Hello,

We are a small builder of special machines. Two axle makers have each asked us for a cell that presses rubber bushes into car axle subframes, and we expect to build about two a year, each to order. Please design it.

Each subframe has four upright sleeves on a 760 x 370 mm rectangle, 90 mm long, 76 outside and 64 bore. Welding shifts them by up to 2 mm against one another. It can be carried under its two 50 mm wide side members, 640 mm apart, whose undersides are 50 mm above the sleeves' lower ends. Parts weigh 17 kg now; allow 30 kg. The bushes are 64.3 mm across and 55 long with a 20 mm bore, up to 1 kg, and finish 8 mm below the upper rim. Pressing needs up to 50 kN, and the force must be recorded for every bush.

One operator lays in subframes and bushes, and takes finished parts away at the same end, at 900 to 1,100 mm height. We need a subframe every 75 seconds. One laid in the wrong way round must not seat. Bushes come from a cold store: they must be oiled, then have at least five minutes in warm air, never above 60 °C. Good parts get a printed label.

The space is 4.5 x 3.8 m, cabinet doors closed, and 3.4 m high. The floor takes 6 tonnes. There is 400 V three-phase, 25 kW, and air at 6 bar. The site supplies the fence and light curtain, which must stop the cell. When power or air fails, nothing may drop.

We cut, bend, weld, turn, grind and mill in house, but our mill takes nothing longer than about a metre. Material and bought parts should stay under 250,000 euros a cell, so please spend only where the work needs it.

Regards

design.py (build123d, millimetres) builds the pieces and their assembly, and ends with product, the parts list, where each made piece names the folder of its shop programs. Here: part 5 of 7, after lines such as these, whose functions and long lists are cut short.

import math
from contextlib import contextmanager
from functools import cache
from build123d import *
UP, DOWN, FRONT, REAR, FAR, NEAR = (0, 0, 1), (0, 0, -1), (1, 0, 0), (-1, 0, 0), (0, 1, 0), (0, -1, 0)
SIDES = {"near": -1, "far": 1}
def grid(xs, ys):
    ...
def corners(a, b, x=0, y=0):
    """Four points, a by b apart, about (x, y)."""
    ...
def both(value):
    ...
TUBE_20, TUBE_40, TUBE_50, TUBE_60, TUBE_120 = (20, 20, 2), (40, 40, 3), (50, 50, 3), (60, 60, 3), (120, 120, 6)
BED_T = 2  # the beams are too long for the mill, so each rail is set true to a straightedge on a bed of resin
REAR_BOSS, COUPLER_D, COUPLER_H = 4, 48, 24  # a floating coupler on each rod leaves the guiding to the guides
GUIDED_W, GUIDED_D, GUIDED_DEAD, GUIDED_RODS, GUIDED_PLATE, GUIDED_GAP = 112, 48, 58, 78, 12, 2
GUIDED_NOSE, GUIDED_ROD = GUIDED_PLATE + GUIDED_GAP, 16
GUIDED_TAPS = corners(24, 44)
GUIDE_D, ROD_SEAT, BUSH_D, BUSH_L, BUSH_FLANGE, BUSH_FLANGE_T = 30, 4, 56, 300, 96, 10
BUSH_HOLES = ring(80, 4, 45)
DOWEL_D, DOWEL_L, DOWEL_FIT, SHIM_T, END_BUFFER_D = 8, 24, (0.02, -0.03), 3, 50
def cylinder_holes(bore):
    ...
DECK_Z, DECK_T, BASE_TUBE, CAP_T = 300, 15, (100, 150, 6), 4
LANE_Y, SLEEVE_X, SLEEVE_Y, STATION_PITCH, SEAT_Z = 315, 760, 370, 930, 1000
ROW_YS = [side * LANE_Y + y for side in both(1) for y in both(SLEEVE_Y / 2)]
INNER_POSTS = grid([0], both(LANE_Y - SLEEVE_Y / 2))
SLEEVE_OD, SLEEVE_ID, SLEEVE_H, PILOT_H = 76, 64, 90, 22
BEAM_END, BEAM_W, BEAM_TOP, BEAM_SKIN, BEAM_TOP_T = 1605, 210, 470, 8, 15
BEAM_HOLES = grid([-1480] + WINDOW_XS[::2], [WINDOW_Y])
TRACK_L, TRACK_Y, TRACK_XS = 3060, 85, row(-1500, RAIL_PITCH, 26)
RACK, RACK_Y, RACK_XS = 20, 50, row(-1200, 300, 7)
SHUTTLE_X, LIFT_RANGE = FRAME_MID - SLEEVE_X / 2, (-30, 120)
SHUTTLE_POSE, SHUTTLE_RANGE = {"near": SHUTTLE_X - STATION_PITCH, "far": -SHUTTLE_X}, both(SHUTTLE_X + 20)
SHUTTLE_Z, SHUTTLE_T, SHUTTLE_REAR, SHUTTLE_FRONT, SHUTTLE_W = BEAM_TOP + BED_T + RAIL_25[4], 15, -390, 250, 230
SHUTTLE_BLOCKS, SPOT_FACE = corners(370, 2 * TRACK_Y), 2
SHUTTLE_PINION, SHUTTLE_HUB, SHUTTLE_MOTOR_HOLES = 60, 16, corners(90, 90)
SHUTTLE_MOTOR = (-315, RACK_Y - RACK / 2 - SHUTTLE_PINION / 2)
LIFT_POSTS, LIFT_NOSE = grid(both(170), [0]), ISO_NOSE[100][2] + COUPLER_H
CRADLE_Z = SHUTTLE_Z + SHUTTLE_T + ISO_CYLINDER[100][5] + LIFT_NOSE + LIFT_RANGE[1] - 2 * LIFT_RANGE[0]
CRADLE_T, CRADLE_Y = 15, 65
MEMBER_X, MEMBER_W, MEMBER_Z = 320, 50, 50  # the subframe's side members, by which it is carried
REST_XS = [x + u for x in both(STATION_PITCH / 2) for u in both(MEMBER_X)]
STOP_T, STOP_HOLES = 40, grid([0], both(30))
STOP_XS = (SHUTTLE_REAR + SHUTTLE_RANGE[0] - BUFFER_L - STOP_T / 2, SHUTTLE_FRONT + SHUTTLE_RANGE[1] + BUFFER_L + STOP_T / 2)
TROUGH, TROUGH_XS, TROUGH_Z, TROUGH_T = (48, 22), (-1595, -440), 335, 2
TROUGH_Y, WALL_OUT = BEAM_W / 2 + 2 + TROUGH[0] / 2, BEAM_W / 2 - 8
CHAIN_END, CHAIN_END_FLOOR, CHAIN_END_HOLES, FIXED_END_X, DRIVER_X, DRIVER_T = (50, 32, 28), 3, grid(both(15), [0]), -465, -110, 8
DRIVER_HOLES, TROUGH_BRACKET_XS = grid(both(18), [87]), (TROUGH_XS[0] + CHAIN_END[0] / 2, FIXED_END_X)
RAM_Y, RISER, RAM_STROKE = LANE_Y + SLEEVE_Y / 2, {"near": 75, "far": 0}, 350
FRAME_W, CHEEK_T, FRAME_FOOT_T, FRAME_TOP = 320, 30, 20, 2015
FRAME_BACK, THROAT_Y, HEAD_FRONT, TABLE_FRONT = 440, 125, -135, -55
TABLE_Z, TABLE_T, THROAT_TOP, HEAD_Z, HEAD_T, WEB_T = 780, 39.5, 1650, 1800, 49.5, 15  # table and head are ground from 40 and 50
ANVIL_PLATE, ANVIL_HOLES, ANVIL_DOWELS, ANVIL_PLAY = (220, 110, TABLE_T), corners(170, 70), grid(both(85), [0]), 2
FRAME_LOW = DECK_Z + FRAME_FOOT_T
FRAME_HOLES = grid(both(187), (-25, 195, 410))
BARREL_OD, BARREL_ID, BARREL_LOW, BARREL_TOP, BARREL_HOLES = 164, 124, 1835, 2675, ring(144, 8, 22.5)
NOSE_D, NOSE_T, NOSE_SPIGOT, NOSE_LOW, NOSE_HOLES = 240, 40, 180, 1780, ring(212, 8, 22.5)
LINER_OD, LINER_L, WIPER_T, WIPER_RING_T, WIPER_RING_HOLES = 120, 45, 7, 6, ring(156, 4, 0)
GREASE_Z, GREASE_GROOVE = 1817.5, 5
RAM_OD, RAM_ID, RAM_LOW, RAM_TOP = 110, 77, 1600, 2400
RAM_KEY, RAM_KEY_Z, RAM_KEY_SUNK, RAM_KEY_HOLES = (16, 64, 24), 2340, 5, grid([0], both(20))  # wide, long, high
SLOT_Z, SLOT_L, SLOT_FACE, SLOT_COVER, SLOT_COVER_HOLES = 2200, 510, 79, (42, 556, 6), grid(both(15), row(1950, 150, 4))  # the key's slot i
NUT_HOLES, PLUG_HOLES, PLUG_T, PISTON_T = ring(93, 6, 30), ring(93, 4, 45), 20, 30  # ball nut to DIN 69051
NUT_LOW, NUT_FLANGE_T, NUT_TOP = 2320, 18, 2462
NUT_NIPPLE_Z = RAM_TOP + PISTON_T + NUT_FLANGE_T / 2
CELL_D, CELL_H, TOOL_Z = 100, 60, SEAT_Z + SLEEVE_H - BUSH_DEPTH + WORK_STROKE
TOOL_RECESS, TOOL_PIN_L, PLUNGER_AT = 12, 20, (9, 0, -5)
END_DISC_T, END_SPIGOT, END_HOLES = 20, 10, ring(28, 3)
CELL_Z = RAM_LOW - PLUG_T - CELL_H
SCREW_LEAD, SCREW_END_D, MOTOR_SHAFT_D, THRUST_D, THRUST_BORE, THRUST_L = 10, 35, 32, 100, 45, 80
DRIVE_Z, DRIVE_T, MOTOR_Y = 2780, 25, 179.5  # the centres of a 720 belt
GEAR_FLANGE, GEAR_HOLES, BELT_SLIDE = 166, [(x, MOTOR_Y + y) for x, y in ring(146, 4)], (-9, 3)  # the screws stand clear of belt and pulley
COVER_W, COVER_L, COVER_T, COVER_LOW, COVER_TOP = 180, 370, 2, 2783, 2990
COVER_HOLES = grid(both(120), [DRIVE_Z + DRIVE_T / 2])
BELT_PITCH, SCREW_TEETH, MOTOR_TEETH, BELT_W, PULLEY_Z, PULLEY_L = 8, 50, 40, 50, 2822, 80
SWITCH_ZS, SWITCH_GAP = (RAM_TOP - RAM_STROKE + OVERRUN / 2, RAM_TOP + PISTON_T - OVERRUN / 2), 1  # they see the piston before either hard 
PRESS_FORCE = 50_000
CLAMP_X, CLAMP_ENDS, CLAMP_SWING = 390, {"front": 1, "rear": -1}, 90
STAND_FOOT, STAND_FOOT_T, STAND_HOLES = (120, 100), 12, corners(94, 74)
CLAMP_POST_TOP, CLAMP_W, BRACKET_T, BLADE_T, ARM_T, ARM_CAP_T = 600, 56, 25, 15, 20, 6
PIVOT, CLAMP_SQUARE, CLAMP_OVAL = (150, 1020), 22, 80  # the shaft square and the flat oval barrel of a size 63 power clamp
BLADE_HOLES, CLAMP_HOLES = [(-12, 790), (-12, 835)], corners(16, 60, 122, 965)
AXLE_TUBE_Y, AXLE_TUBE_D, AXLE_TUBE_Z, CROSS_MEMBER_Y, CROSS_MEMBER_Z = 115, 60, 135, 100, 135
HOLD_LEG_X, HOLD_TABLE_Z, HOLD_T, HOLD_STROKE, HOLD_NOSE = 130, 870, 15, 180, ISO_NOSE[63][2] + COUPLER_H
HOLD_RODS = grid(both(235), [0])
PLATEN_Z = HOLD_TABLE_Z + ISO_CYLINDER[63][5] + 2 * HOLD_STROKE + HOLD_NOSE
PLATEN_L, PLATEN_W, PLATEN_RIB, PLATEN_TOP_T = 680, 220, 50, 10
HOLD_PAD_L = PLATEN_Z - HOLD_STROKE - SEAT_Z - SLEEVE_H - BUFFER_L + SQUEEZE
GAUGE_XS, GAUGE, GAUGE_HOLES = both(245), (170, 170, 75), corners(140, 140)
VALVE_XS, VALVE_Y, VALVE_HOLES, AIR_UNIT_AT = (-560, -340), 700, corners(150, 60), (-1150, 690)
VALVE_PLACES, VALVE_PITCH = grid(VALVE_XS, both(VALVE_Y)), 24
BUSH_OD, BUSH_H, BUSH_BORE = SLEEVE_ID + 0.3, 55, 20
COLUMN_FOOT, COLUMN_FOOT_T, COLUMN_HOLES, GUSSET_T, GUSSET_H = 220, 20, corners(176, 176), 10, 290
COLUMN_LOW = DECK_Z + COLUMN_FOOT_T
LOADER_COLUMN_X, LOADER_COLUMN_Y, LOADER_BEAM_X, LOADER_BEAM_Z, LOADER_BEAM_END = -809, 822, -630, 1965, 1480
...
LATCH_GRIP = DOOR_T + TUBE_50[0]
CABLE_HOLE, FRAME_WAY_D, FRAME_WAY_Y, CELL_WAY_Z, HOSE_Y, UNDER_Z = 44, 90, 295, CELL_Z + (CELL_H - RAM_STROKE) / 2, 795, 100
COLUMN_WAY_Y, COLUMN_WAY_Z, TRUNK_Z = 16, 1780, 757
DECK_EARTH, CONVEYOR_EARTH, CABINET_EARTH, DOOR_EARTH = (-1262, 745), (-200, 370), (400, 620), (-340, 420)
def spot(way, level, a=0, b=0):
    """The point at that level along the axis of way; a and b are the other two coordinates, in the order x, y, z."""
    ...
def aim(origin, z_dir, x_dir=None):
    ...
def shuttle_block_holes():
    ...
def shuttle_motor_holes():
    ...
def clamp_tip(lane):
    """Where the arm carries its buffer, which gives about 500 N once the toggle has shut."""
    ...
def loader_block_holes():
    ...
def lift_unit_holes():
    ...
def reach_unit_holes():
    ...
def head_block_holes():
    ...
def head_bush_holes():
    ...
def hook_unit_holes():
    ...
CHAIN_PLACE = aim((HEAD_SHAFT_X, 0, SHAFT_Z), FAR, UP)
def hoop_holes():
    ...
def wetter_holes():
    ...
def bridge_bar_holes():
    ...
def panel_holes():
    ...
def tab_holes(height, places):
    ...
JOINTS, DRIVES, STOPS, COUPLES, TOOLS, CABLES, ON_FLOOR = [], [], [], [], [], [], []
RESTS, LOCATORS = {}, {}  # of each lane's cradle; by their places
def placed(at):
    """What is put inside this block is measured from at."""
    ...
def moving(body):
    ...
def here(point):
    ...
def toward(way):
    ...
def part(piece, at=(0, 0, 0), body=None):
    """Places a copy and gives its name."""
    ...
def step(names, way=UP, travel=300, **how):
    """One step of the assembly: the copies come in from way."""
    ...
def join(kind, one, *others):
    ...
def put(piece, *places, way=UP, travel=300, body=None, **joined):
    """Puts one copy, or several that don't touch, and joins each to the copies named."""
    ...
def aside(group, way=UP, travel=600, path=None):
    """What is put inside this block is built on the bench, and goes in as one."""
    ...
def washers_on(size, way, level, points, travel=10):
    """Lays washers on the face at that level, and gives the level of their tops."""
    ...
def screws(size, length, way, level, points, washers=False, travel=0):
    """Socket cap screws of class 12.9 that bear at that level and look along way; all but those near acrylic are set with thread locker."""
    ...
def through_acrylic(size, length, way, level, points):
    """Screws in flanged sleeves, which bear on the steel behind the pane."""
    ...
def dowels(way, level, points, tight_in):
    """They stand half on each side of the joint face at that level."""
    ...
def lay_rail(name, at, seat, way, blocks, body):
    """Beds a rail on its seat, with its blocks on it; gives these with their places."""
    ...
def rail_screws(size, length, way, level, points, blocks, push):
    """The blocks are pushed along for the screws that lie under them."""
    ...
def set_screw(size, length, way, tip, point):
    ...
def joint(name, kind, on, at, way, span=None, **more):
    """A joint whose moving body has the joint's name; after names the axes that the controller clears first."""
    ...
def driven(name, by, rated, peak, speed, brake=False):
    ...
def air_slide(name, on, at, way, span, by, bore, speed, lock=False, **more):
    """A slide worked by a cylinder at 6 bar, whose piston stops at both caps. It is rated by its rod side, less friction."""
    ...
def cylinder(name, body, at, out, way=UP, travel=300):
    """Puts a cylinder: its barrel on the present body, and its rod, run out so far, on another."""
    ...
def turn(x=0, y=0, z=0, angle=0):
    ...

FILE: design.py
def build_transfer(name, side):
    shuttle, lift, pinion = f"{name} shuttle", f"{name} shuttle lift", f"{name} shuttle pinion"
    clamps_open = {f"{name} {end} clamp": CLAMP_SWING for end in CLAMP_ENDS}
    with placed((0, side * LANE_Y, 0)):
        with aside(f"{name} transfer beam"):
            floor = put("Beam floor", (0, 0, DECK_Z))
            walls = put("Beam wall", *[(0, y, DECK_Z + BEAM_SKIN) for y in both(WALL_OUT - BEAM_SKIN / 2)], weld=floor)
            seat = put("Beam top", (0, 0, BEAM_TOP), weld=walls)
            put("Trough bracket", *[turn(x, 0, TROUGH_Z, 90 + 90 * side) for x in TROUGH_BRACKET_XS], way=(0, -side, 0), weld=walls[side < 0])
        screws(10, 20, UP, DECK_Z + BEAM_SKIN, BEAM_HOLES)
        blocks, bed = {}, BEAM_TOP + BED_T
        for y in both(TRACK_Y):
            blocks |= lay_rail("Shuttle", Pos(0, y, bed), seat, UP, [Pos(SHUTTLE_POSE[name] + u, v, bed) for u, v in SHUTTLE_BLOCKS if v == y], shuttle)
        rail_screws(6, 25, UP, bed + 13, grid(TRACK_XS, both(TRACK_Y)), blocks, FRONT)
        rack = put("Shuttle rack", (0, RACK_Y, BEAM_TOP))
        screws(6, 25, UP, BEAM_TOP + 13, grid(RACK_XS, [RACK_Y]))
        buffers = []
        for x, way in zip(STOP_XS, (FRONT, REAR)):
            put("Shuttle stop", turn(x, 0, BEAM_TOP + 35, 90 - 90 * sum(way)))
            screws(10, 60, UP, BEAM_TOP + 48, [(x + u, v) for u, v in STOP_HOLES])
            buffers.append(put("End buffer", aim((x + sum(way) * STOP_T / 2, 0, SHUTTLE_Z + SHUTTLE_T / 2), way), way=way, travel=22))
        with placed((SHUTTLE_POSE[name], 0, 0)), moving(shuttle):
            top, out = SHUTTLE_Z + SHUTTLE_T, -LIFT_RANGE[0]
            with aside(f"{name} shuttle carriage"):
                plate = put("Shuttle plate", (0, 0, SHUTTLE_Z))
                motor = part("Shuttle motor", (*SHUTTLE_MOTOR, top)), part("Shuttle motor shaft", (*SHUTTLE_MOTOR, top), pinion)
                step(motor)
                screws(8, 30, DOWN, SHUTTLE_Z, shuttle_motor_holes())
                with moving(pinion), placed((*SHUTTLE_MOTOR, BEAM_TOP + 2)):
                    gear = put("Shuttle pinion", way=DOWN)
                    set_screw(6, 10, REAR, -11, (0, RACK + SHUTTLE_HUB / 2))
                ram = cylinder("Shuttle lift", lift, aim((0, 0, CRADLE_Z - out - LIFT_NOSE), DOWN), out)
                screws(10, 30, DOWN, SHUTTLE_Z, cylinder_holes(100))
                put("Rod coupler M12", (0, 0, CRADLE_Z - COUPLER_H), travel=30, body=lift)
                put("Lift post", *[(x, y, top - ROD_SEAT) for x, y in LIFT_POSTS])
                screws(12, 30, DOWN, SHUTTLE_Z, LIFT_POSTS)
                with placed(turn(DRIVER_X, 0, top, 90 + 90 * side)):
                    put("Chain driver")
                    screws(6, 20, UP, DRIVER_T, DRIVER_HOLES)
                    put("Energy chain end", (0, TROUGH_Y, DRIVER_T))
                    screws(4, 10, UP, DRIVER_T + CHAIN_END_FLOOR, [(x, TROUGH_Y) for x, _ in CHAIN_END_HOLES])
            screws(6, 20, UP, top - SPOT_FACE, shuttle_block_holes())
            with moving(lift):
                with aside(f"{name} cradle", travel=500):
                    deck = put("Cradle plate", (0, 0, CRADLE_Z))
                    RESTS[name] = []
                    for y in both(CRADLE_Y):
                        tube = put("Cradle tube", (0, y, CRADLE_Z + CRADLE_T + TUBE_40[1] / 2), weld=deck)
                        RESTS[name].append(put("Cradle rest", *[(x, y, CRADLE_Z + CRADLE_T + TUBE_40[1]) for x in REST_XS], weld=tube))
                    for x, y in LIFT_POSTS:
                        put("Linear bush", aim((x, y, CRADLE_Z), DOWN), way=DOWN)
                        screws(6, 20, DOWN, CRADLE_Z - BUSH_FLANGE_T, [(x + u, y + v) for u, v in BUSH_HOLES])
                screws(12, 30, UP, CRADLE_Z + CRADLE_T, [(0, 0)])
            span, loaded = [end - SHUTTLE_POSE[name] for end in SHUTTLE_RANGE], name == "near"  # it carries raised, and returns lowered
            joint(shuttle, "slide", "frame", (0, TRACK_Y, BEAM_TOP + 15), FRONT, span, after={**clamps_open, lift: LIFT_RANGE[loaded]})
            driven(shuttle, motor, 2200, 6600, 500, brake=True)  # 4.8 N m x 15 x 0.92 on a radius of 30
            STOPS.extend({"joint": shuttle, "at": end, "between": [plate, buffer]} for end, buffer in zip(span, buffers))
            joint(pinion, "hinge", shuttle, (*SHUTTLE_MOTOR, top), UP)
            COUPLES.append({"follows": pinion, "drive": shuttle, "ratio": 360 / (math.pi * SHUTTLE_PINION), "between": [gear, rack], "unit": True})
            air_slide(lift, shuttle, (0, 0, CRADLE_Z), UP, LIFT_RANGE, ram, 100, 150, lock=True, after=clamps_open)
            TOOLS.append({"on": deck, "at": here((0, 0, SEAT_Z + MEMBER_Z)), "payload_kg": 60})


def fit_trough(side):
    """It slides in from the rear, once the screws of the station frames under it are tight."""
    floor, (rear, front) = TROUGH_Z + TROUGH_T, ([(x + u, v) for u, v in CHAIN_END_HOLES] for x in TROUGH_BRACKET_XS)
    with placed((0, side * (LANE_Y - TROUGH_Y), 0)):
        put("Chain trough", (0, 0, TROUGH_Z), way=REAR, travel=1400)
        screws(4, 8, UP, floor, rear, travel=800)
        put("Energy chain end", (FIXED_END_X, 0, floor), travel=800)
        screws(4, 12, UP, floor + CHAIN_END_FLOOR, front, travel=800)


def build_press(name, side):
    ram, spindle, rotor, rise = f"{name} ram", f"{name} press screw", f"{name} press motor", RISER[name]
    with placed(turn(0, side * RAM_Y, 0, 90 - 90 * side)):
        if rise:
            x = FRAME_HOLES[-1][0] - 17
            put("Frame riser", (x, 0, DECK_Z + rise / 2), aim((-x, 0, DECK_Z + rise / 2), DOWN, REAR))
    with placed(turn(0, side * RAM_Y, rise, 90 - 90 * side)):
        with aside(f"{name} C-frame", travel=2000):
            foot = put("Frame foot", (0, 0, DECK_Z))
            cheeks = put("Frame cheek", *[(x, 0, 0) for x in both((FRAME_W - CHEEK_T) / 2)], weld=foot)
            throat = put("Frame throat plate", way=FAR, travel=400, weld=[foot, *cheeks])
            table = put("Frame table", (0, (THROAT_Y + TABLE_FRONT) / 2, TABLE_Z - TABLE_T / 2), way=NEAR, weld=[throat, *cheeks])
            put("Frame head", (0, 0, HEAD_Z), weld=[throat, *cheeks])
            put("Frame apron", way=NEAR, weld=[table, *cheeks])
            for plate, way in (("Frame brow", NEAR), ("Frame back plate", FAR), ("Frame top plate", UP)):
                put(plate, way=way, weld=cheeks)
        screws(12, 35 + rise, UP, FRAME_LOW, FRAME_HOLES, washers=True)
        put("Cable bush", aim((0, THROAT_Y, CELL_WAY_Z), NEAR), way=NEAR, travel=20, press=throat)
        step([part("Anvil plate", (0, 0, TABLE_Z + ANVIL_PLATE[2] / 2))], path=[toward((0, 0, 400)), toward((600, 0, 0))])
        screws(10, 60, UP, TABLE_Z + ANVIL_PLATE[2], ANVIL_HOLES, washers=True, travel=400)
        dowels(UP, TABLE_Z, ANVIL_DOWELS, table)
        put(f"{name.title()} anvil", (0, 0, TABLE_Z + ANVIL_PLATE[2]), travel=60)
        square = turn(angle=90 - 90 * side)  # on both presses the switches look to the front and the key to the rear
        with aside(f"{name} press cylinder", travel=700):
            nose = put("Nose flange", (0, 0, NOSE_LOW))
            put("Ram liner", (0, 0, NOSE_LOW + WIPER_T), way=DOWN, press=nose)
            put("Ram wiper", (0, 0, NOSE_LOW), way=DOWN)
            put("Grease nipple", aim((0, -NOSE_D / 2, GREASE_Z), NEAR), way=NEAR, travel=10)
            put("Press barrel", square * Pos(0, 0, BARREL_LOW))
            screws(10, 55, DOWN, HEAD_Z, BARREL_HOLES)
            with aside(f"{name} ram with its screw", travel=1150), moving(ram):
                screw, nut = part("Ball screw", body=spindle), part("Ball nut", square)
                step([screw, nut])
                with placed(square):
                    put("Grease nipple", aim((-55, 0, NUT_NIPPLE_Z), REAR), way=REAR, travel=10)
                put("Ram piston", (0, 0, RAM_TOP), way=DOWN, travel=500)
                with moving(spindle):
                    disc = put("Screw end disc", (0, 0, NUT_LOW - RAM_STROKE), way=DOWN)
                    screws(8, 35, DOWN, NUT_LOW - RAM_STROKE - END_DISC_T, END_HOLES)
                put("Ram", square * Pos(0, 0, RAM_LOW), way=DOWN, travel=500)
                screws(8, 65, UP, RAM_TOP + PISTON_T + NUT_FLANGE_T, NUT_HOLES)
            with placed(square):
                with moving(ram), placed((RAM_KEY_SUNK - (RAM_OD + RAM_KEY[2]) / 2, 0, RAM_KEY_Z)):
                    put("Ram key", way=REAR, travel=50)
                    screws(6, 25, REAR, 7 - RAM_KEY[2] / 2, RAM_KEY_HOLES, travel=45)
                put("Slot cover", (-SLOT_FACE, 0, 0), way=REAR, travel=20)
                screws(5, 12, REAR, -SLOT_FACE - SLOT_COVER[2], SLOT_COVER_HOLES)
                put("Breather", aim((-SLOT_FACE - SLOT_COVER[2], 0, NUT_NIPPLE_Z), REAR), way=REAR, travel=10)
            put("Wiper ring", (0, 0, NOSE_LOW), way=DOWN)
            screws(6, 16, DOWN, NOSE_LOW - WIPER_RING_T, WIPER_RING_HOLES)
            with moving(ram):
                put("Ram plug", (0, 0, RAM_LOW), way=DOWN)
                screws(8, 25, DOWN, RAM_LOW - 10, PLUG_HOLES)
            put("Thrust housing", (0, 0, BARREL_TOP))
            step([part("Thrust bearing outer", (0, 0, DRIVE_Z - THRUST_L)), part("Thrust bearing inner", (0, 0, DRIVE_Z - THRUST_L), spindle)])
            put("Screw locknut", (0, 0, DRIVE_Z), body=spindle)
            put("Drive plate", (0, 0, DRIVE_Z))
            screws(10, 150, UP, DRIVE_Z + DRIVE_T, BARREL_HOLES)
            motor = part("Press motor", (0, MOTOR_Y, DRIVE_Z)), part("Press motor shaft", (0, MOTOR_Y, DRIVE_Z), rotor)
            step(motor, DOWN, 140)
            screws(10, 45, UP, DRIVE_Z + DRIVE_T, GEAR_HOLES, washers=True)
        for hand in both(1):
            screws(12, 60, UP, HEAD_Z + NOSE_T, [(x, y) for x, y in NOSE_HOLES if x * hand > 0], travel=245)
        with placed(square):
            put("Ram limit switch", *[aim((BARREL_OD / 2, 0, z), FRONT) for z in SWITCH_ZS], way=FRONT, travel=60)
        wheels = []
        for piece, body, y, bore in (("Screw pulley", spindle, 0, SCREW_END_D), ("Motor pulley", rotor, MOTOR_Y, MOTOR_SHAFT_D)):
            with moving(body):
                wheels.append(put(piece, (0, y, PULLEY_Z)))
                set_screw(8, 12, REAR, -bore / 2, (y, PULLEY_Z + PULLEY_L - 10))
        belt = part("Press belt", (0, 0, PULLEY_Z + 4))
        step([belt], in_place="wound")  # it is endless, and goes over the flanges while the motor is slid in
        with placed((0, MOTOR_Y / 2, 0)):
            with aside(f"{name} belt cover", travel=300):
                left = put("Belt cover side")
                right = put("Belt cover side", turn(angle=180), weld=left)
                put("Belt cover top", (0, 0, COVER_TOP), weld=[left, right])
            for way in (FRONT, REAR):
                screws(5, 10, way, sum(way) * COVER_W / 2, COVER_HOLES)
        with moving(ram):
            put("Load cell", (0, 0, CELL_Z), way=DOWN, travel=60)
            tool = put(f"{name.title()} press tool", (0, 0, TOOL_Z - rise), way=DOWN, travel=60)
            with placed((0, 0, TOOL_Z - rise)):
                put("Tool pin", way=DOWN, travel=30)
                put("Ball plunger", aim(PLUNGER_AT, FRONT), way=REAR, travel=30)
        reach = LOADER_POSE[name][2]
        joint(ram, "slide", "frame", (0, 0, HEAD_Z), DOWN, (0, RAM_STROKE), after=reach and {f"{name} loader reach": -reach})
        driven(ram, motor, PRESS_FORCE, 2 * PRESS_FORCE, 100, brake=True)  # 19 N m x 5 on a lead of 10, at 85%; the peak is the controller's limit
        STOPS.extend([{"joint": ram, "at": 0, "between": [nut, screw]}, {"joint": ram, "at": RAM_STROKE, "between": [nut, disc]}])
        joint(spindle, "hinge", "frame", (0, 0, DRIVE_Z - THRUST_L / 2), UP)
        joint(rotor, "hinge", "frame", (0, MOTOR_Y, DRIVE_Z), UP)
        COUPLES.append({"follows": spindle, "drive": ram, "ratio": 360 / SCREW_LEAD, "between": [screw, nut], "unit": True})
        COUPLES.append({"follows": rotor, "drive": spindle, "between": wheels[::-1], "belt": belt})
        TOOLS.append({"on": tool, "at": here((0, 0, TOOL_Z - rise)), "payload_kg": 1})


def build_clamp(name, side, end):
    swing = f"{name} {end} clamp"
    with placed(turn(CLAMP_ENDS[end] * CLAMP_X, side * RAM_Y, 0, 90 - 90 * side)):
        with aside(f"{swing} stand", path=[(0, 0, 100), (0, 700, 0)]):
            foot = put("Clamp foot", (0, 0, DECK_Z))
            post = put("Clamp post", weld=foot)
            cap = put("Clamp post cap", (0, 0, CLAMP_POST_TOP), weld=post)
            put("Clamp bracket", weld=cap)
        screws(10, 25, UP, DECK_Z + STAND_FOOT_T, STAND_HOLES, travel=100)
        put("Clamp blade")
        screws(10, 35, FRONT, CLAMP_W / 2 + BLADE_T, BLADE_HOLES)
        unit = part("Power clamp"), part("Power clamp shaft", aim((0, *PIVOT), REAR), swing)
        step(unit)
        screws(8, 30, FRONT, CLAMP_W / 2 + BLADE_T, CLAMP_HOLES)
        with moving(swing):
            with placed((-CLAMP_W / 2 - 2, 0, 0)), aside(f"{swing} arm", REAR, 40):
                put(f"{name.title()} clamp arm")
                put("Buffer", aim((-ARM_T / 2, *clamp_tip(name)), DOWN), way=DOWN, travel=18)
            face = -CLAMP_W / 2 - 2 - ARM_T
            put("Arm cap", aim((face, *PIVOT), REAR), way=REAR, travel=20)
            screws(12, 25, REAR, face - ARM_CAP_T, [PIVOT])
        joint(swing, "hinge", "frame", (0, *PIVOT), REAR, (0, CLAMP_SWING))
        driven(swing, unit, 100, 380, 90, brake=True)  # the toggle, which holds past its centre, stands as a brake


def build_hold_down():
    slide = "hold-down"
    with aside("hold-down stand", travel=800):
        feet = put("Hold-down foot", *[(x, 0, DECK_Z) for x in both(HOLD_LEG_X)])
        legs = [put("Hold-down leg", (x, 0, 0), weld=foot) for x, foot in zip(both(HOLD_LEG_X), feet)]
        put("Hold-down table", (0, 0, HOLD_TABLE_Z), weld=legs)
    screws(10, 25, UP, DECK_Z + STAND_FOOT_T, [(x + u, v) for x in both(HOLD_LEG_X) for u, v in STAND_HOLES], travel=300)
    ram = cylinder("Hold-down", slide, aim((0, 0, PLATEN_Z - HOLD_STROKE - HOLD_NOSE), DOWN), HOLD_STROKE)
    screws(8, 30, DOWN, HOLD_TABLE_Z - HOLD_T, cylinder_holes(63), travel=150)
    put("Rod coupler M10", (0, 0, PLATEN_Z - COUPLER_H), travel=30, body=slide)
    put("Linear bush", *[(x, y, HOLD_TABLE_Z) for x, y in HOLD_RODS])
    screws(6, 20, UP, HOLD_TABLE_Z + BUSH_FLANGE_T, [(x + u, y + v) for x, y in HOLD_RODS for u, v in BUSH_HOLES])
    with moving(slide):
        deck, top = PLATEN_Z + HOLD_T, PLATEN_Z + HOLD_T + PLATEN_RIB
        with aside("hold-down platen", travel=700):
            platen = put("Platen", (0, 0, PLATEN_Z))
            ribs = put("Platen rib", *[(0, y, deck) for y in both(88)], weld=platen)
            put("Platen top", (0, 0, top), weld=ribs)
            put("Hold-down guide", *[(x, y, PLATEN_Z) for x, y in HOLD_RODS], way=DOWN)
            put("Hold-down pad", *[(x, y, PLATEN_Z - HOLD_PAD_L) for x, y in INNER_POSTS], way=DOWN)
            screws(12, 30, UP, deck, HOLD_RODS)
            screws(10, 30, UP, deck, INNER_POSTS)
            put("Hold-down buffer", *[aim((x, y, PLATEN_Z - HOLD_PAD_L), DOWN) for x, y in INNER_POSTS], way=DOWN, travel=30)
        screws(10, 30, UP, deck, [(0, 0)])
        put("Part sensor head", *[(x, 0, top + PLATEN_TOP_T) for x in GAUGE_XS])
        screws(6, 20, UP, top + PLATEN_TOP_T + 12, [(x + u, v) for x in GAUGE_XS for u, v in GAUGE_HOLES])
    air_slide(slide, "frame", (0, 0, PLATEN_Z), DOWN, (0, HOLD_STROKE), ram, 63, 200, lock=True)


def build_valves():
    put("Valve bank", *[(x, y, DECK_Z) for x, y in VALVE_PLACES])
    put("Air service unit", (*AIR_UNIT_AT, DECK_Z))
    screws(6, 25, UP, DECK_Z + 12, [(x + u, y + v) for x, y in VALVE_PLACES + [AIR_UNIT_AT] for u, v in VALVE_HOLES])


def subframe(name, at, way):
    """Brings in a subframe; gives its rear and its front side member."""
    with placed(at):
        sides = [part(f"{name} side", turn(angle=angle)) for angle in (180, 0)]
        rest = [part(f"{name} tube", (0, -AXLE_TUBE_Y, 0)), part(f"{name} cross member", (0, CROSS_MEMBER_Y, 0))]
        step(sides + rest + [part(f"{name} bracket", (u, CROSS_MEMBER_Y, 0)) for u in both(190)], way, 120)
    return sides


def load_subframes():
    """One waits at the loading place."""
    waiting = SHUTTLE_X + STATION_PITCH / 2
    for side, x in zip(subframe("Subframe", (waiting, -LANE_Y, SEAT_Z), UP), both(SLEEVE_X / 2)):
        join("rests", side, *[LOCATORS[waiting + x, y] for y in ROW_YS[:2]])
    with moving("near shuttle lift"):
        for n, side in enumerate(subframe("Subframe", (SLEEVE_X / 2, -LANE_Y, SEAT_Z), UP)):
            join("rests", side, *[rests[2 + n] for rests in RESTS["near"]])


def column(name, x, y):
    """Welds a column on its foot, with gussets."""
    foot = put("Column foot", (x, y, DECK_Z))
    tube = put(name, (x, y, 0), weld=foot)
    places = [turn(x, y, COLUMN_LOW, angle) * Pos(TUBE_120[0] / 2, v, 0) for angle in (0, 90, 180, 270) for v in (both(35) if angle % 180 == 0 else [0])]
    put("Foot gusset", *places, weld=[foot, tube])
    return tube


def bolt_column(tube, x, y):
    put("Cable bush", *[aim((x - TUBE_120[0] / 2, y + v, COLUMN_WAY_Z), REAR) for v in both(COLUMN_WAY_Y)], way=REAR, travel=20, press=tube)
    screws(12, 35, UP, COLUMN_LOW, [(x + u, y + v) for u, v in COLUMN_HOLES], washers=True, travel=320)


def build_loader_beam():
    for name, side in SIDES.items():
        x, y = LOADER_COLUMN_X, side * LOADER_COLUMN_Y
        with aside(f"{name} loader column", travel=2000):
            tube = column("Loader column", x, y)
            shelf = put("Loader shelf", (0, y, LOADER_SHELF_Z), weld=tube)
            put("Shelf gusset", *[aim((x + TUBE_120[0] / 2, y + v, LOADER_SHELF_Z - SHELF_T), DOWN) for v in both(35)], way=FRONT, weld=[shelf, tube])
        bolt_column(tube, x, y)
    with aside("loader beam", travel=1400):
        beam = put("Loader beam", (LOADER_BEAM_X, 0, LOADER_BEAM_Z))
        put("Tube cap", *[turn(LOADER_BEAM_X, y, LOADER_BEAM_Z, 90) for y in both(LOADER_BEAM_END - CAP_T / 2)], weld=beam)
        put("Loader beam pad", *[(0, y, LOADER_SHELF_Z) for y in both(LOADER_COLUMN_Y)], way=DOWN, weld=beam)
        seats = put("Loader rail seat", *[(LOADER_FACE, y, z) for y, z in grid(both(LOADER_RAIL_Y), LOADER_RAIL_ZS)], way=FRONT, weld=beam)
        for y in both(SADDLE_Y):
            web = put("Saddle web", (0, y, 0), weld=beam)
            put("Saddle top", (0, y, ACTUATOR_Z - ACTUATOR_SIZE / 2), weld=web)
    screws(10, 30, DOWN, LOADER_SHELF_Z - SHELF_T, [(x, y + v) for y in both(LOADER_COLUMN_Y) for x, v in SHELF_HOLES], travel=220)
    return {"near": seats[:2], "far": seats[2:]}

def build_loader(name, side, seats):
    title, (out, down, reach) = name.title(), LOADER_POSE[name]
    traverse, lift, arm, left, right = (f"{name} loader {axis}" for axis in ("traverse", "lift", "reach", "grip", "second jaw"))
    face, outward, blocks = LOADER_FACE + SEAT_T + BED_T, (0, side, 0), {}
    for z, seat in zip(LOADER_RAIL_ZS, seats):
        riders = [aim((face, side * out + y, z), FRONT) for y, v in LOADER_BLOCKS if v == z]
        blocks |= lay_rail("Loader", aim((face, side * LOADER_RAIL_Y, z), FRONT), seat, FRONT, riders, traverse)
    rail_screws(5, 20, FRONT, face + 11, grid([side * LOADER_RAIL_Y + y for y in LOADER_RAIL_XS], LOADER_RAIL_ZS), blocks, (0, math.copysign(1, LOADER_RAIL_Y - out) * side, 0))
    actuator = cylinder("Traverse", traverse, aim((ACTUATOR_XS[name], side * ACTUATOR_FRONT, ACTUATOR_Z), (0, -side, 0), DOWN), out - LOADER_TRAVEL[0])
    for y, v in grid(both(SADDLE_Y), both(SADDLE_HOLE)):
        screws(8, 20, DOWN, ACTUATOR_Z - ACTUATOR_SIZE / 2 - SADDLE_T, [(ACTUATOR_XS[name], y + v)])
    with placed((0, side * out, 0)), moving(traverse):
        carriage = put(f"{title} loader carriage", (CARRIAGE_X, 0, 0), way=FRONT, travel=100)
        screws(5, 20, FRONT, CARRIAGE_FACE, loader_block_holes())
        with placed((0, side * TOW_Y, 0)):
            put("Rod coupler M12", aim((ACTUATOR_XS[name], -side * (TOW_T / 2 + COUPLER_H), ACTUATOR_Z), outward), way=outward, travel=30)
            with aside(f"{name} tow arm with its foot"):
                foot = put("Tow foot", (CARRIAGE_FACE, 0, 0))
                put("Tow arm", way=FRONT, weld=foot)
            screws(8, 25, FRONT, CARRIAGE_FACE + TOW_FOOT_T, TOW_HOLES)
            dowels(FRONT, CARRIAGE_FACE, TOW_DOWELS, carriage)
            screws(12, 35, outward, side * TOW_T / 2, [(ACTUATOR_XS[name], ACTUATOR_Z)])
        lifter = cylinder(f"{title} loader lift", lift, Pos(LIFT_UNIT_X, 0, LIFT_UNIT_Z), down, FRONT, 100)
        screws(6, 50, FRONT, CARRIAGE_FACE + GUIDED_D - 8, lift_unit_holes(), travel=70)
        span = [end - out for end in LOADER_TRAVEL]
        joint(traverse, "slide", "frame", (face + 10, 0, LOADER_RAIL_ZS[0]), outward, span, after=reach and {arm: -reach, lift: -down})
        driven(traverse, actuator, 440, 1300, 800, brake=True)  # 1.6 of the motor's 1.9 N m on a lead of 20, at 88%
        STOPS.extend({"joint": traverse, "at": end, "between": list(actuator[::-1])} for end in span)
        air_slide(lift, traverse, (LIFT_UNIT_X, 0, LIFT_UNIT_Z), DOWN, (-down, LOADER_LIFT - down), lifter, 32, 300, lock=True, after=out != RAM_Y and {left: JAW_STROKE})
        with placed((0, 0, -down)), moving(lift):
            put(f"{title} loader adapter", (0, 0, ADAPTER_Z), way=DOWN, travel=60)
            screws(6, 16, DOWN, ADAPTER_Z + 7, [(LIFT_UNIT_X + x, y) for x, y in GUIDED_TAPS], travel=40)
            with aside(f"{name} reach with its gripper", REAR, 800):
                reacher = cylinder(f"{title} loader reach", arm, aim((REACH_X, 0, REACH_Z), REAR, DOWN), reach)
                with placed((reach, 0, 0)), moving(arm):
                    put("Hanger shim", way=FRONT)
                    hanger = put(f"{title} gripper hanger", way=FRONT)
                    screws(6, 25, FRONT, HANGER_X + HANGER_T - 9, [(y, REACH_Z + z) for z, y in GUIDED_TAPS])
                    body, *jaws = part("Gripper body"), part("Gripper left jaw", body=left), part("Gripper right jaw", body=right)
                    step([body, *jaws], DOWN)
                    screws(6, 45, DOWN, GRIPPER_Z + 7, GRIPPER_HOLES)
                    for jaw, way, hand in ((left, UP, 1), (right, DOWN, -1)):
                        with moving(jaw):
                            put("Gripper finger", aim((0, 0, JAW_LOW - FINGER_T / 2), way), way=DOWN, travel=40)
                            screws(5, 25, UP, JAW_TOP, [(x, hand * y) for x, y in FINGER_HOLES])
                            with placed(turn(PICK_X, 0, 0, 90 - 90 * hand)):
                                put("Finger ledge", way=FAR, travel=40)
                                screws(5, 12, FAR, FINGER_BACK + LEDGE_T, grid(LEDGE_XS, [JAW_LOW - FINGER_T / 2]))
            screws(6, 50, DOWN, ADAPTER_Z - GUIDED_D + 8, reach_unit_holes(), travel=70)
            air_slide(arm, lift, (REACH_X, 0, REACH_Z), FRONT, (-reach, LOADER_REACH - reach), reacher, 32, 300, after=out != RAM_Y and {traverse: RAM_Y - out})
            with placed((reach, 0, 0)):
                joint(left, "slide", arm, (GRIPPER_FRONT - 9, 20, JAW_TOP), FAR, (0, JAW_STROKE))
                joint(right, "slide", arm, (GRIPPER_FRONT - 9, -20, JAW_TOP), NEAR, (0, JAW_STROKE))
                driven(left, (body, jaws[0]), 150, 180, 50, brake=True)  # its spring and check valve stand as a brake
                COUPLES.append({"follows": right, "drive": left, "ratio": 1, "between": jaws[::-1], "unit": True})
                STOPS.extend([{"joint": left, "at": 0, "between": jaws}, {"joint": left, "at": JAW_STROKE, "between": [jaws[0], body]}])
                TOOLS.append({"on": hanger, "at": here((PICK_X, 0, JAW_LOW - FINGER_T / 2)), "payload_kg": 1})


def build_portal():
    for name, side in SIDES.items():
        y = side * PORTAL_Y
        with aside(f"{name} portal column", travel=2000):
            tube = column("Portal column", PORTAL_X, y)
            cap = put("Column cap", (PORTAL_X, y, PORTAL_FLANGE_Z), weld=tube)
            under = PORTAL_FLANGE_Z - COLUMN_FOOT_T
            for angle in (0, 90, 180, 270):
                put("Head gusset", turn(PORTAL_X, y, under, angle) * aim((TUBE_120[0] / 2, 0, 0), DOWN), way=DOWN, weld=[cap, tube])
        bolt_column(tube, PORTAL_X, y)
    with aside("portal beam"):
        beam = put("Portal beam", (PORTAL_X, 0, PORTAL_BEAM_Z))
        put("Tube cap", *[turn(PORTAL_X, y, PORTAL_BEAM_Z, 90) for y in both(PORTAL_END - CAP_T / 2)], weld=beam)
        seat = put("Portal rail seat", (PORTAL_FACE, 0, 0), way=FRONT, weld=beam)
        for y in both(PORTAL_Y):
            flange = put("Portal flange", (PORTAL_X, y, PORTAL_FLANGE_Z), way=DOWN, weld=beam)
            places = [turn(PORTAL_X, y + v, PORTAL_FLANGE_Z + COLUMN_FOOT_T, angle) * Pos(BASE_TUBE[0] / 2, 0, 0) for v in both(72) for angle in (0, 180)]
            put("Head gusset", *places, weld=[flange, beam])
    screws(12, 35, UP, PORTAL_FLANGE_Z + COLUMN_FOOT_T, [(PORTAL_X + u, y + v) for y in both(PORTAL_Y) for u, v in PORTAL_HOLES])
    face, blocks = PORTAL_FACE + SEAT_T, {}
    for z in GANTRY_RAIL_ZS:
        riders = [aim((face + BED_T, y - LANE_Y, z), FRONT) for y, v in HEAD_BLOCKS if v == z]
        blocks |= lay_rail("Gantry", aim((face + BED_T, 0, z), FRONT), seat, FRONT, riders, "gantry traverse")
    rail_screws(5, 20, FRONT, face + BED_T + 11, grid(GANTRY_RAIL_YS, GANTRY_RAIL_ZS), blocks, FAR)
    rack = put("Gantry rack", (face, 0, GANTRY_RACK_Z), way=FRONT, travel=100)
    screws(6, 20, FRONT, face + RACK - 8, grid(GANTRY_RACK_YS, [GANTRY_RACK_Z]), travel=60)
    buffers = []
    for side in both(1):
        put("Gantry stop", (face + GANTRY_STOP_L / 2, side * GANTRY_STOP_Y, GANTRY_STOP_Z), way=FRONT, travel=100)
        screws(6, 55, FRONT, face + GANTRY_STOP_L - 8, [(side * GANTRY_STOP_Y, GANTRY_STOP_Z + z) for z in GANTRY_STOP_HOLES])
        inward = (0, -side, 0)
        buffers.append(put("End buffer", aim((face + GANTRY_STOP_L - END_BUFFER_D / 2, side * (GANTRY_STOP_Y - 12.5), GANTRY_STOP_Z), inward), way=inward, travel=22))
    build_head(rack, buffers)


def build_head(rack, buffers):
    traverse, lift, pinion = "gantry traverse", "gantry lift", "gantry pinion"
    with placed((0, -LANE_Y, 0)), moving(traverse):
        with aside("head bracket", FRONT, 150):
            plate = put("Head plate", (HEAD_BACK, 0, 0))
            shelf = put("Head shelf", (HEAD_X, 0, HEAD_SHELF_Z), way=FRONT, weld=plate)
            put("Head shelf gusset", *[(HEAD_FACE, y, HEAD_SHELF_Z) for y in both(140)], weld=[plate, shelf])
        screws(5, 20, FRONT, HEAD_FACE, head_block_holes(), travel=40)
        with aside("head drive", FRONT, 150), placed(aim((HEAD_FACE, 0, HEAD_MOTOR_Z), FRONT, NEAR)):
            motor = part("Gantry motor"), part("Gantry motor shaft", body=pinion)
            step(motor)
            with moving(pinion), placed((0, 0, PORTAL_FACE + SEAT_T + 2 - HEAD_FACE)):
                gear = put("Gantry pinion", way=DOWN)
                set_screw(5, 8, REAR, -8, (0, RACK + GANTRY_HUB / 2))
        screws(8, 25, FRONT, HEAD_FACE + 12, HEAD_MOTOR_HOLES, travel=130)
        span = [end + LANE_Y for end in both(GANTRY_HALF)]
        joint(traverse, "slide", "frame", (HEAD_BACK - 20, 0, GANTRY_RAIL_ZS[0]), FAR, span)
        driven(traverse, motor, 1100, 3300, 500, brake=True)  # 2.4 N m x 10 x 0.92 on a radius of 20
        STOPS.extend({"joint": traverse, "at": end, "between": [plate, buffer]} for end, buffer in zip(span, buffers))
        joint(pinion, "hinge", traverse, (HEAD_FACE, 0, HEAD_MOTOR_Z), REAR)
        COUPLES.append({"follows": pinion, "drive": traverse, "ratio": 360 / (math.pi * GANTRY_PINION), "between": [gear, rack], "unit": True})
        with placed((HEAD_X, 0, 0)):
            lifter = cylinder("Gantry lift", lift, Pos(0, 0, HEAD_SHELF_Z), 0, travel=150)
            screws(10, 35, DOWN, HEAD_SHELF_Z - SHELF_T, cylinder_holes(80))
            put("Head bush", *[(x, y, HEAD_SHELF_Z) for x, y in HEAD_RODS])
            screws(8, 25, UP, HEAD_SHELF_Z + 12, head_bush_holes())
            air_slide(lift, traverse, (0, 0, HEAD_SHELF_Z), DOWN, (0, GANTRY_LIFT), lifter, 80, 250, lock=True)
            with moving(lift):
                top = YOKE_Z + YOKE_T
                put("Rod coupler M12", aim((0, 0, top + COUPLER_H), DOWN), way=DOWN, travel=30)
                with aside("subframe gripper", path=[(0, 0, -30), (-1000, 0, 0)]):
                    spider = put("Gripper spider", (0, 0, SPIDER_Z))
                    put("Yoke post", *[(x, y, SPIDER_Z + YOKE_T) for x, y in YOKE_POSTS])
                    screws(10, 35, DOWN, SPIDER_Z, YOKE_POSTS)
                    put("Gripper yoke", (0, 0, YOKE_Z))
                    screws(10, 35, UP, top, YOKE_POSTS)
                    for piece, places in (("Gripper cone", CONES), ("Gripper pad", PADS)):
                        put(piece, *[(x, y, CARRIED_Z + SLEEVE_H + CONE_GAP) for x, y in places], way=DOWN)
                    screws(10, 35, UP, SPIDER_Z + YOKE_T, CONES + PADS)
                    at = (HOOK_X, 0, SPIDER_Z - GUIDED_D / 2)
                    for end, hand in CLAMP_ENDS.items():
                        with placed(turn(angle=90 - 90 * hand)):
                            pusher = cylinder("Hook", f"{end} hook", aim(at, REAR, DOWN), 0, DOWN)
                            screws(6, 55, DOWN, SPIDER_Z - GUIDED_D + 8, hook_unit_holes())
                            air_slide(f"{end} hook", lift, at, FRONT, (0, HOOK_STROKE), pusher, 32, 100, lock=True)
                    subframe("Held subframe", (0, 0, CARRIED_Z), DOWN)
                    for end, hand in CLAMP_ENDS.items():
                        with placed(turn(angle=90 - 90 * hand)), moving(f"{end} hook"):
                            put("Gripper hook", way=FRONT)
                            screws(6, 20, FRONT, HOOK_X + GUIDED_NOSE + HOOK_T, [(y, at[2] + v) for v, y in GUIDED_TAPS])
                put("Head guide rod", *[(x, y, top - ROD_SEAT) for x, y in HEAD_RODS], travel=700)
                screws(12, 30, DOWN, YOKE_Z, HEAD_RODS + [(0, 0)])
                put("Rod collar", *[(x, y, top - ROD_SEAT + HEAD_ROD_L) for x, y in HEAD_RODS])
                screws(12, 35, UP, top - ROD_SEAT + HEAD_ROD_L + YOKE_T, HEAD_RODS)
                TOOLS.append({"on": spider, "at": here((0, 0, CARRIED_Z + MEMBER_Z)), "payload_kg": 30})


def stand(leg, pad, long_rail, cross_rail, x, levels, apart=STAND_L):
    """Welds four legs and their rails; gives the legs and the long rails of each level."""
    places = corners(apart, 2 * LEG_Y, x)
    legs, rails = put(leg, *[(u, v, 0) for u, v in places]), []
    for (u, v), on in zip(places, legs):
        put(pad, (u, v, LEG_LOW), way=DOWN, weld=on)
    for z in levels:
        for k, u in enumerate(both(apart / 2)):
            put(cross_rail, (x + u, 0, z), way=(math.copysign(1, u), 0, 0), travel=100, weld=legs[2 * k:2 * k + 2])
        rails.append([put(long_rail, (x, v, z), way=(0, math.copysign(1, v), 0), travel=100, weld=legs[k::2]) for k, v in enumerate(both(LEG_Y))])
    return legs, rails


def build_conveyor(name, side):
    head, tail, rotor, wetter = f"{name} conveyor", f"{name} conveyor tail", f"{name} conveyor motor", f"{name} wetter"
    outward, ways, outer = (0, side, 0), (NEAR, FAR), (side + 1) // 2
    guide_z = SHAFT_Z + CHAIN_R - LINK_HALF - WEAR_T - GUIDE_BAR[1] / 2
    with placed((0, side * CONVEYOR_Y, 0)), aside(f"{name} conveyor unit", outward, 700):
        stands = [stand("Conveyor leg", "Leg pad", "Stand long rail", "Stand cross rail", x, (STAND_RAIL_Z, LEG_TOP - 25)) for x in STAND_XS]
        sides = [put("Conveyor side", (0, sum(way) * (SIDE_IN + SIDE_T / 2), 0), way=way, weld=[leg for legs, _ in stands for leg in legs[k::2]]) for k, way in enumerate(ways)]
        pan = put("Drip pan", travel=400, weld=sides)
        put("Pan end", (CONVEYOR_REAR + 3, 0, 0), (CONVEYOR_FRONT - 3, 0, 0), travel=400, weld=pan)
        put("Drain plug", aim((DRAIN_X, 0, PAN_Z), DOWN), way=DOWN, travel=20, press=pan)
        ties = put("Conveyor tie", *[(x, 0, guide_z - GUIDE_BAR[1] / 2 - 20) for x in TIE_XS], weld=sides)
        for y in both(NEST_Y):
            guide = put("Chain guide", (0, y, guide_z), weld=ties)
            put("Wear strip", (0, y, guide_z), glue=guide)
        put("Index switch", (0, -side * (SIDE_IN - INDEX_T / 2), 0))
        screws(6, 25, outward, -side * (SIDE_IN - INDEX_T), INDEX_HOLES)
        plate = put("Gearmotor plate", (0, side * (SIDE_IN + SIDE_T / 2), 0), way=outward, weld=[stands[0][0][outer], stands[0][1][0][outer], stands[0][1][1][outer]])
        put("Earth stud", aim((CONVEYOR_EARTH[0], side * SIDE_IN, CONVEYOR_EARTH[1]), (0, -side, 0)), way=(0, -side, 0), travel=30, weld=plate)
        jack_x = TAIL_SHAFT_X - BEARING_TIP - 20
        for way, on in zip(ways, sides):
            put("Jack block", aim((jack_x, sum(way) * (SIDE_OUT + 15), SHAFT_Z), (0, 0, sum(way))), way=way, weld=on)
        ON_FLOOR.extend(put("Leg foot", *[(u, v, 0) for x in STAND_XS for u, v in corners(STAND_L, 2 * LEG_Y, x)], way=DOWN, travel=80))

        def key_on(piece, y, key=True):
            """A sprocket with its key and set screw, on a shaft along z; its hub looks away from the middle."""
            hub = (0, 0, math.copysign(1, y))
            if key:
                put("Shaft key", (0, 0, y + math.copysign(8, y)), way=FRONT, travel=40)
            wheel = put(piece, aim((0, 0, y), hub), way=hub, travel=220 if abs(y) < 100 else 70)
            set_screw(8, 10, REAR, -SHAFT_D / 2, (0, y + math.copysign(19, y)))
            return wheel

        wheels = {}
        for body, piece, x in ((head, "Head shaft", HEAD_SHAFT_X), (tail, "Tail shaft", TAIL_SHAFT_X)):
            with moving(body), placed(aim((x, 0, SHAFT_Z), outward)), aside(f"{body} shaft", (0, -side, 0)):
                put(piece)
                wheels[body] = [key_on("Chain sprocket", y) for y in both(NEST_Y)]
            for way in ways:
                at = aim((x, sum(way) * SIDE_OUT, SHAFT_Z), way)
                step([part("Bearing housing", at), part("Bearing insert", at, body)], way, 120)
                with moving(body), placed(at):
                    set_screw(6, 6, REAR, -SHAFT_D / 2, (0, INSERT_L - 4.5))
                bolts = [(x + u, SHAFT_Z) for u in BEARING_HOLES]
                screws(12, 45, (0, -sum(way), 0), sum(way) * SIDE_IN, bolts, washers=True)
                seat = washers_on(12, way, sum(way) * (SIDE_OUT + BEARING_T), bolts, 25)
                put("Nut M12", *[aim(spot(way, seat, *p), way) for p in bolts], way=way, travel=25)
            joint(body, "hinge", "frame", (x, 0, SHAFT_Z), NEAR)
        screws(10, 60, REAR, TAIL_SHAFT_X - BEARING_TIP - 60, [(y, SHAFT_Z) for y in both(SIDE_OUT + 9)])
        at = aim((HEAD_SHAFT_X, side * SIDE_IN, GEARMOTOR_Z), outward)
        motor = part("Conveyor gearmotor", at), part("Conveyor gearmotor shaft", at, rotor)
        step(motor, (0, -side, 0), 400)
        screws(8, 25, outward, side * SIDE_OUT, GEARMOTOR_HOLES, washers=True)
        chains = [part("Slat chain", Pos(0, y, 0) * CHAIN_PLACE) for y in both(side * NEST_Y)]
        step(chains, in_place="threaded")
        runs, loaded = {}, []
        for at in slat_places():
            runs.setdefault(tuple(round(v, 3) for v in Plane(at).z_dir), []).append(at * Pos(0, 0, LUG_H))
        for way, slats in runs.items():
            put("Slat", *slats, way=way, travel=30)
            nests = put("Nest", *[at * Pos(0, y, SLAT_T) for at in slats for y in both(NEST_Y)], way=way, travel=14)
            if way == UP:
                loaded = [(nest, at * Pos(0, y, SLAT_T + NEST_T)) for nest, (at, y) in zip(nests, grid(slats, both(NEST_Y))) if at.position.X + BUSH_OD / 2 < NIP_SPAN[0]]
        for hand, way in zip(SIDES, ways):
            at = (0, sum(way) * (SIDE_IN - GUIDE_BAR[0] / 2), RETURN_Z)
            with aside(f"{name} conveyor's {hand} return rail", path=[(0, 0, -25), (-2100, 0, 0)]):
                rail = put("Return rail", at)
                put("Wear strip", at, glue=rail)
            screws(6, 25, way, sum(way) * SIDE_OUT, RETURN_HOLES)
        for way in ways:
            for piece in ("Rear side pane", "Front side pane"):
                put(piece, (0, sum(way) * (SIDE_OUT + PANE_T / 2), 0), way=way, travel=120)
            through_acrylic(6, 16, way, sum(way) * PANE_OUT, PANE_HOLES)
            spaced = SPACED_HOLES + (GUARD_HOLES + GUARD_LOW_HOLES) * (sum(way) == side)
            put("Guard spacer", *[aim((x, sum(way) * SIDE_OUT, z), way) for x, z in spaced], way=way, travel=20)
        pair = []
        for body, z in ((rotor, GEARMOTOR_Z), (head, SHAFT_Z)):
            with moving(body), placed(aim((HEAD_SHAFT_X, 0, z), outward)):
                pair.append(key_on("Drive sprocket", DRIVE_SPROCKET_Y, key=body == head))
        drive_chain = part("Drive chain", aim((HEAD_SHAFT_X, side * DRIVE_SPROCKET_Y, GEARMOTOR_Z), NEAR))
        step([drive_chain], in_place="threaded")
        driven(head, motor, 80, 160, 80, brake=True)  # the self-holding worm stands as a brake
        joint(rotor, "hinge", "frame", (HEAD_SHAFT_X, side * SIDE_IN, GEARMOTOR_Z), NEAR)
        COUPLES.append({"follows": rotor, "drive": head, "between": pair, "belt": drive_chain})
        COUPLES.append({"follows": tail, "drive": head, "between": [wheels[tail][0], wheels[head][0]], "belt": chains[0]})

        for way in ways:
            y = sum(way)
            put("Guide strip", (0, y * (SIDE_IN + SIDE_T / 2), CONVEYOR_TOP + STRIP_H / 2))
            screws(5, 25, UP, CONVEYOR_TOP + STRIP_H, grid(STRIP_XS[1:-1], [y * (SIDE_IN + SIDE_T / 2)]))
            put("Splice plate", (0, y * (PANE_OUT + SLAT_T / 2), 0), way=way, travel=60)
            screws(6, 20, way, y * (PANE_OUT + SLAT_T), SPLICE_HOLES)
            put("Hood rail", (0, y * (PANE_OUT + HOOD_RAIL[0] / 2), HOOD_RAIL_Z), way=way, travel=60)
            screws(6, 35, way, y * HOOD_IN, HOOD_RAIL_HOLES)
            put("Bridge post", (BRIDGE_X, y * (PANE_OUT + BRIDGE_POST / 2), 0), way=way, travel=60)
            screws(6, 40, way, y * (PANE_OUT + BRIDGE_POST), BRIDGE_HOLES)
            put("Light barrier", *[turn(x, y * PANE_OUT, EYE_Z, 90 - 90 * y) for x in EYE_XS], way=way, travel=60)
            screws(6, 20, way, y * (PANE_OUT + 4), grid(EYE_XS, [EYE_Z]))
        for way, x, bar_x in ((REAR, CONVEYOR_REAR, STRIP_XS[0]), (FRONT, CONVEYOR_FRONT, STRIP_XS[-1])):
            put("End pane", (x + sum(way) * PANE_T / 2, 0, 0), way=way, travel=60)
            through_acrylic(5, 16, way, x + sum(way) * PANE_T, grid(both(SIDE_IN + SIDE_T / 2), END_ZS))
            put("End bar", (bar_x, 0, CONVEYOR_TOP + STRIP_H))
            screws(5, 30, UP, CONVEYOR_TOP + STRIP_H + END_BAR[1], grid([bar_x], both(SIDE_IN + SIDE_T / 2)))
        with aside(f"{name} nip cover with its ends", travel=150):
            cover = put("Nip cover")
            put("Nip cover comb", (NIP_SPAN[0] + PANE_T / 2, 0, 0), way=REAR, glue=cover)
            put("Nip cover end", (NIP_SPAN[1] - PANE_T / 2, 0, 0), way=FRONT, glue=cover)
        for way in ways:
            through_acrylic(6, 25, way, sum(way) * (PANE_OUT + PANE_T), NIP_HOLES)
        with placed(turn(HEAD_SHAFT_X, side * PANE_OUT, 0, 90 - 90 * side)), aside(f"{name} chain guard", FAR, 150):
            guard = put("Chain guard")
            put("Chain guard end", (0, 0, GUARD_LOW - GUARD_T), (0, 0, CONVEYOR_TOP - GUARD_T), way=FAR, weld=guard)
        screws(6, 16, outward, side * (PANE_OUT + GUARD_T), GUARD_HOLES + GUARD_LOW_HOLES)

        for bush, (nest, _) in zip(put("Axle bush", *[at for _, at in loaded], travel=100), loaded):
            join("rests", bush, nest)

        thickness = HOOD_T[name]
        with aside(f"{name} hood with its blower", travel=350):
            shell = put(f"{name.title()} hood")
            for way, x in ((REAR, HOOD_REAR + thickness), (FRONT, HOOD_FRONT - thickness)):
                put(f"{name.title()} hood end", (x, 0, 0), way=way, **{"weld" if name == "near" else "glue": shell})
            step([part(f"Blower {piece}", (0, 0, HOOD_TOP)) for piece in ("base", "heater", "duct", "cone", "fan")])
            if name == "near":
                screws(6, 12, DOWN, HOOD_TOP - thickness, BLOWER_HOLES, washers=True)
            else:
                put("Guard spacer", *[(x, y, HOOD_TOP - thickness) for x, y in BLOWER_HOLES], way=DOWN, travel=20)
                put("Blower hoop", *[(x, 0, 0) for x in HOOP_XS], way=DOWN, travel=350)
                screws(6, 20, DOWN, HOOD_TOP - thickness - HOOP_T, BLOWER_HOLES)
        for way in ways:
            if name == "near":
                screws(6, 20, way, sum(way) * (HOOD_IN + thickness), HOOD_HOLES, washers=True)
            else:
                screws(6, 25, way, sum(way) * HOOD_IN, hoop_holes())
                through_acrylic(6, 20, way, sum(way) * (HOOD_IN + thickness), HOOD_HOLES)
        face = BRIDGE_X + BRIDGE_POST / 2
        put("Bridge bar", (face, 0, 0))
        screws(6, 35, FRONT, face + BRIDGE_BAR[0], bridge_bar_holes())
        put("Oiler", (face, 0, 0))
        screws(6, 16, REAR, face - 4, OILER_HOLES)
        x = face + BRIDGE_BAR[0] + GUIDED_D / 2
        with aside(f"{name} wetter unit", FRONT, 100):
            pusher = cylinder("Wetter", wetter, Pos(x, 0, WETTER_Z), 0)
            with moving(wetter):
                under = WETTER_Z - GUIDED_NOSE - WETTER_PAD[2]
                put("Wetter plate", (x, 0, WETTER_Z - GUIDED_NOSE), way=DOWN)
                screws(6, 20, DOWN, under + 7, [(x + u, v) for u, v in GUIDED_TAPS])
                put("Wetter brush", *[turn(x, hand * NEST_Y, under, 90 - 90 * hand) for hand in both(1)], way=DOWN)
                screws(8, 25, DOWN, under - BRUSH_ROOF, grid([x], both(NEST_Y)), travel=90)
        screws(6, 55, FRONT, x + GUIDED_D / 2 - 8, wetter_holes())
        put("Stripper finger", *[(face + BRIDGE_BAR[0], y, 0) for y in both(STRIPPER_Y)], travel=320)
        screws(5, 40, FRONT, x + STRIPPER_T / 2, grid(both(STRIPPER_Y), STRIPPER_ZS))
        air_slide(wetter, "frame", (x, 0, WETTER_Z), DOWN, (0, WETTER_STROKE), pusher, 32, 150, lock=True)

def build_cabinet():
    x, y, board = CABINET_W / 2, CABINET_D / 2, BOARD_Y + BOARD_T
    with placed((*CABINET_AT, 0)), aside("cabinet", FAR, 900):
        posts = put("Cabinet post", *[(u, v, 0) for u, v in CABINET_POSTS])
        for (u, v), post in zip(CABINET_POSTS, posts):
            put("Leg pad", (u, v, LEG_LOW), way=DOWN, weld=post)
        longs, crosses = [], []
        for z in CABINET_RAIL_ZS:
            longs += [put("Cabinet long rail", (0, hand * (y - 25), z), way=(0, hand, 0), weld=posts[k::2]) for k, hand in enumerate(both(1))]
            crosses += [put("Cabinet cross rail", (hand * (x - 25), 0, z), way=(hand, 0, 0), weld=posts[2 * k:2 * k + 2]) for k, hand in enumerate(both(1))]
            if z < CABINET_LOW:
                floor = put("Cabinet floor", (0, 0, CABINET_LOW), travel=1300, weld=longs + crosses)
        for k, hand in enumerate(both(1)):
            put("Wall strip", turn(hand * WALL_HALF, WALL_Y + SKIN + 4, 0, 90 - 90 * hand), way=(hand, 0, 0), weld=posts[2 * k])
            upright = put("Cabinet upright", turn(hand * UPRIGHT_X, BOARD_Y - 4, 0, 90 - 90 * hand), way=(hand, 0, 0), weld=[floor, crosses[2 + k]])
        put("Earth stud", aim((CABINET_EARTH[0], BOARD_Y, CABINET_EARTH[1]), FAR), way=FAR, travel=30, weld=upright)
        vented = put("Cabinet vent side", (-x - SKIN / 2, 0, 0), way=REAR, weld=posts[:2])
        put("Cabinet side", (x + SKIN / 2, 0, 0), way=FRONT, weld=posts[2:])
        put("Cabinet roof", (0, 0, CABINET_TOP), weld=longs[2:] + crosses[2:])
        ON_FLOOR.extend(put("Leg foot", *[(u, v, 0) for u, v in CABINET_POSTS], way=DOWN, travel=80))
        put("Cable entry", *[(u, ENTRY_Y, CABINET_LOW) for u in ENTRY_XS], travel=30, snap=floor)
        put("Filter fan", *[aim((-x - SKIN, 80, z), REAR) for z in VENT_ZS], way=REAR, travel=60, snap=vented)
        with aside("cabinet wall with its gear", NEAR, 200):
            put("Cabinet wall", (0, WALL_Y, 0))
            put("Touch panel", (PANEL_AT[0], WALL_Y, PANEL_AT[1]), way=NEAR, travel=120)
            screws(4, 10, FAR, WALL_Y + SKIN, panel_holes())
            put("Isolator handle", aim((ISOLATOR_AT[0], WALL_Y, ISOLATOR_AT[1]), NEAR), way=NEAR, travel=60)
            put("Isolator", aim((ISOLATOR_AT[0], WALL_Y + SKIN, ISOLATOR_AT[1]), FAR), way=FAR, travel=60)
        screws(5, 10, NEAR, WALL_Y, WALL_HOLES)
        with aside("mounting plate with its gear", FAR, 700):
            put("Mounting plate", (0, BOARD_Y, 0))
            for name, places in DRIVE_PLACES.items():
                put(name, *[(u, board, z) for u, z in places], way=FAR)
                screws(5, 10, FAR, board + 4, tab_holes(DRIVE_SIZES[name][1], places))
            rails = dict(zip(TOP_HAT_ZS, put("Mounting rail", *[(0, board, z) for z in TOP_HAT_ZS], way=FAR)))
            screws(5, 6, FAR, board + 1, grid(TOP_HAT_XS, TOP_HAT_ZS))
            put("Wire duct", *[(0, board, z) for z in DUCT_ZS], way=FAR)
            screws(5, 8, FAR, board + 2, grid(DUCT_XS, DUCT_ZS))
            for name, places in MODULE_PLACES.items():
                put(name, *[(u, board, z) for u, z in places], way=FAR, travel=30, snap=rails[places[0][1]])
        screws(8, 16, FAR, board, BOARD_HOLES, washers=True)
        at = aim((LATCH_AT[0], y + DOOR_T, LATCH_AT[1]), FAR)
        with aside("cabinet door with its latch", path=[(-25, 0, 0), (0, 200, 0)]), moving("cabinet door"):
            door = put("Cabinet door", (0, y, 0), way=FAR)
            put("Earth stud", aim((DOOR_EARTH[0], y, DOOR_EARTH[1]), NEAR), way=NEAR, travel=30, weld=door)
            latch = part("Latch housing", at), part("Latch spindle", at, "cabinet latch")
            step(latch, FAR, 120)
            put("Panel nut", aim((LATCH_AT[0], y, LATCH_AT[1]), NEAR), way=NEAR, travel=80)
            with moving("cabinet latch"):
                put("Latch tongue", at, way=NEAR, travel=30)
                screws(5, 12, NEAR, y + DOOR_T - LATCH_GRIP - 4, [LATCH_AT])
        for z in HINGE_ZS:
            pin, socket = part("Hinge pin", (HINGE_X, HINGE_Y, z)), part("Hinge socket", (HINGE_X, HINGE_Y, z), "cabinet door")
            step([pin, socket], FAR, 60)
            join("weld", pin, posts[1])
            join("weld", socket, door)  # the hinges are welded before painting, and the door is hung on them last
        joint("cabinet door", "hinge", "frame", (HINGE_X, HINGE_Y, HINGE_ZS[0]), UP, (0, DOOR_SWING), after={"cabinet latch": 90}, holds_by="hand")
        STOPS.extend([{"joint": "cabinet door", "at": 0, "between": [door, posts[3]]}, {"joint": "cabinet door", "at": DOOR_SWING, "between": [socket, pin]}])
        joint("cabinet latch", "hinge", "cabinet door", at.position, FAR, holds_by=list(latch))
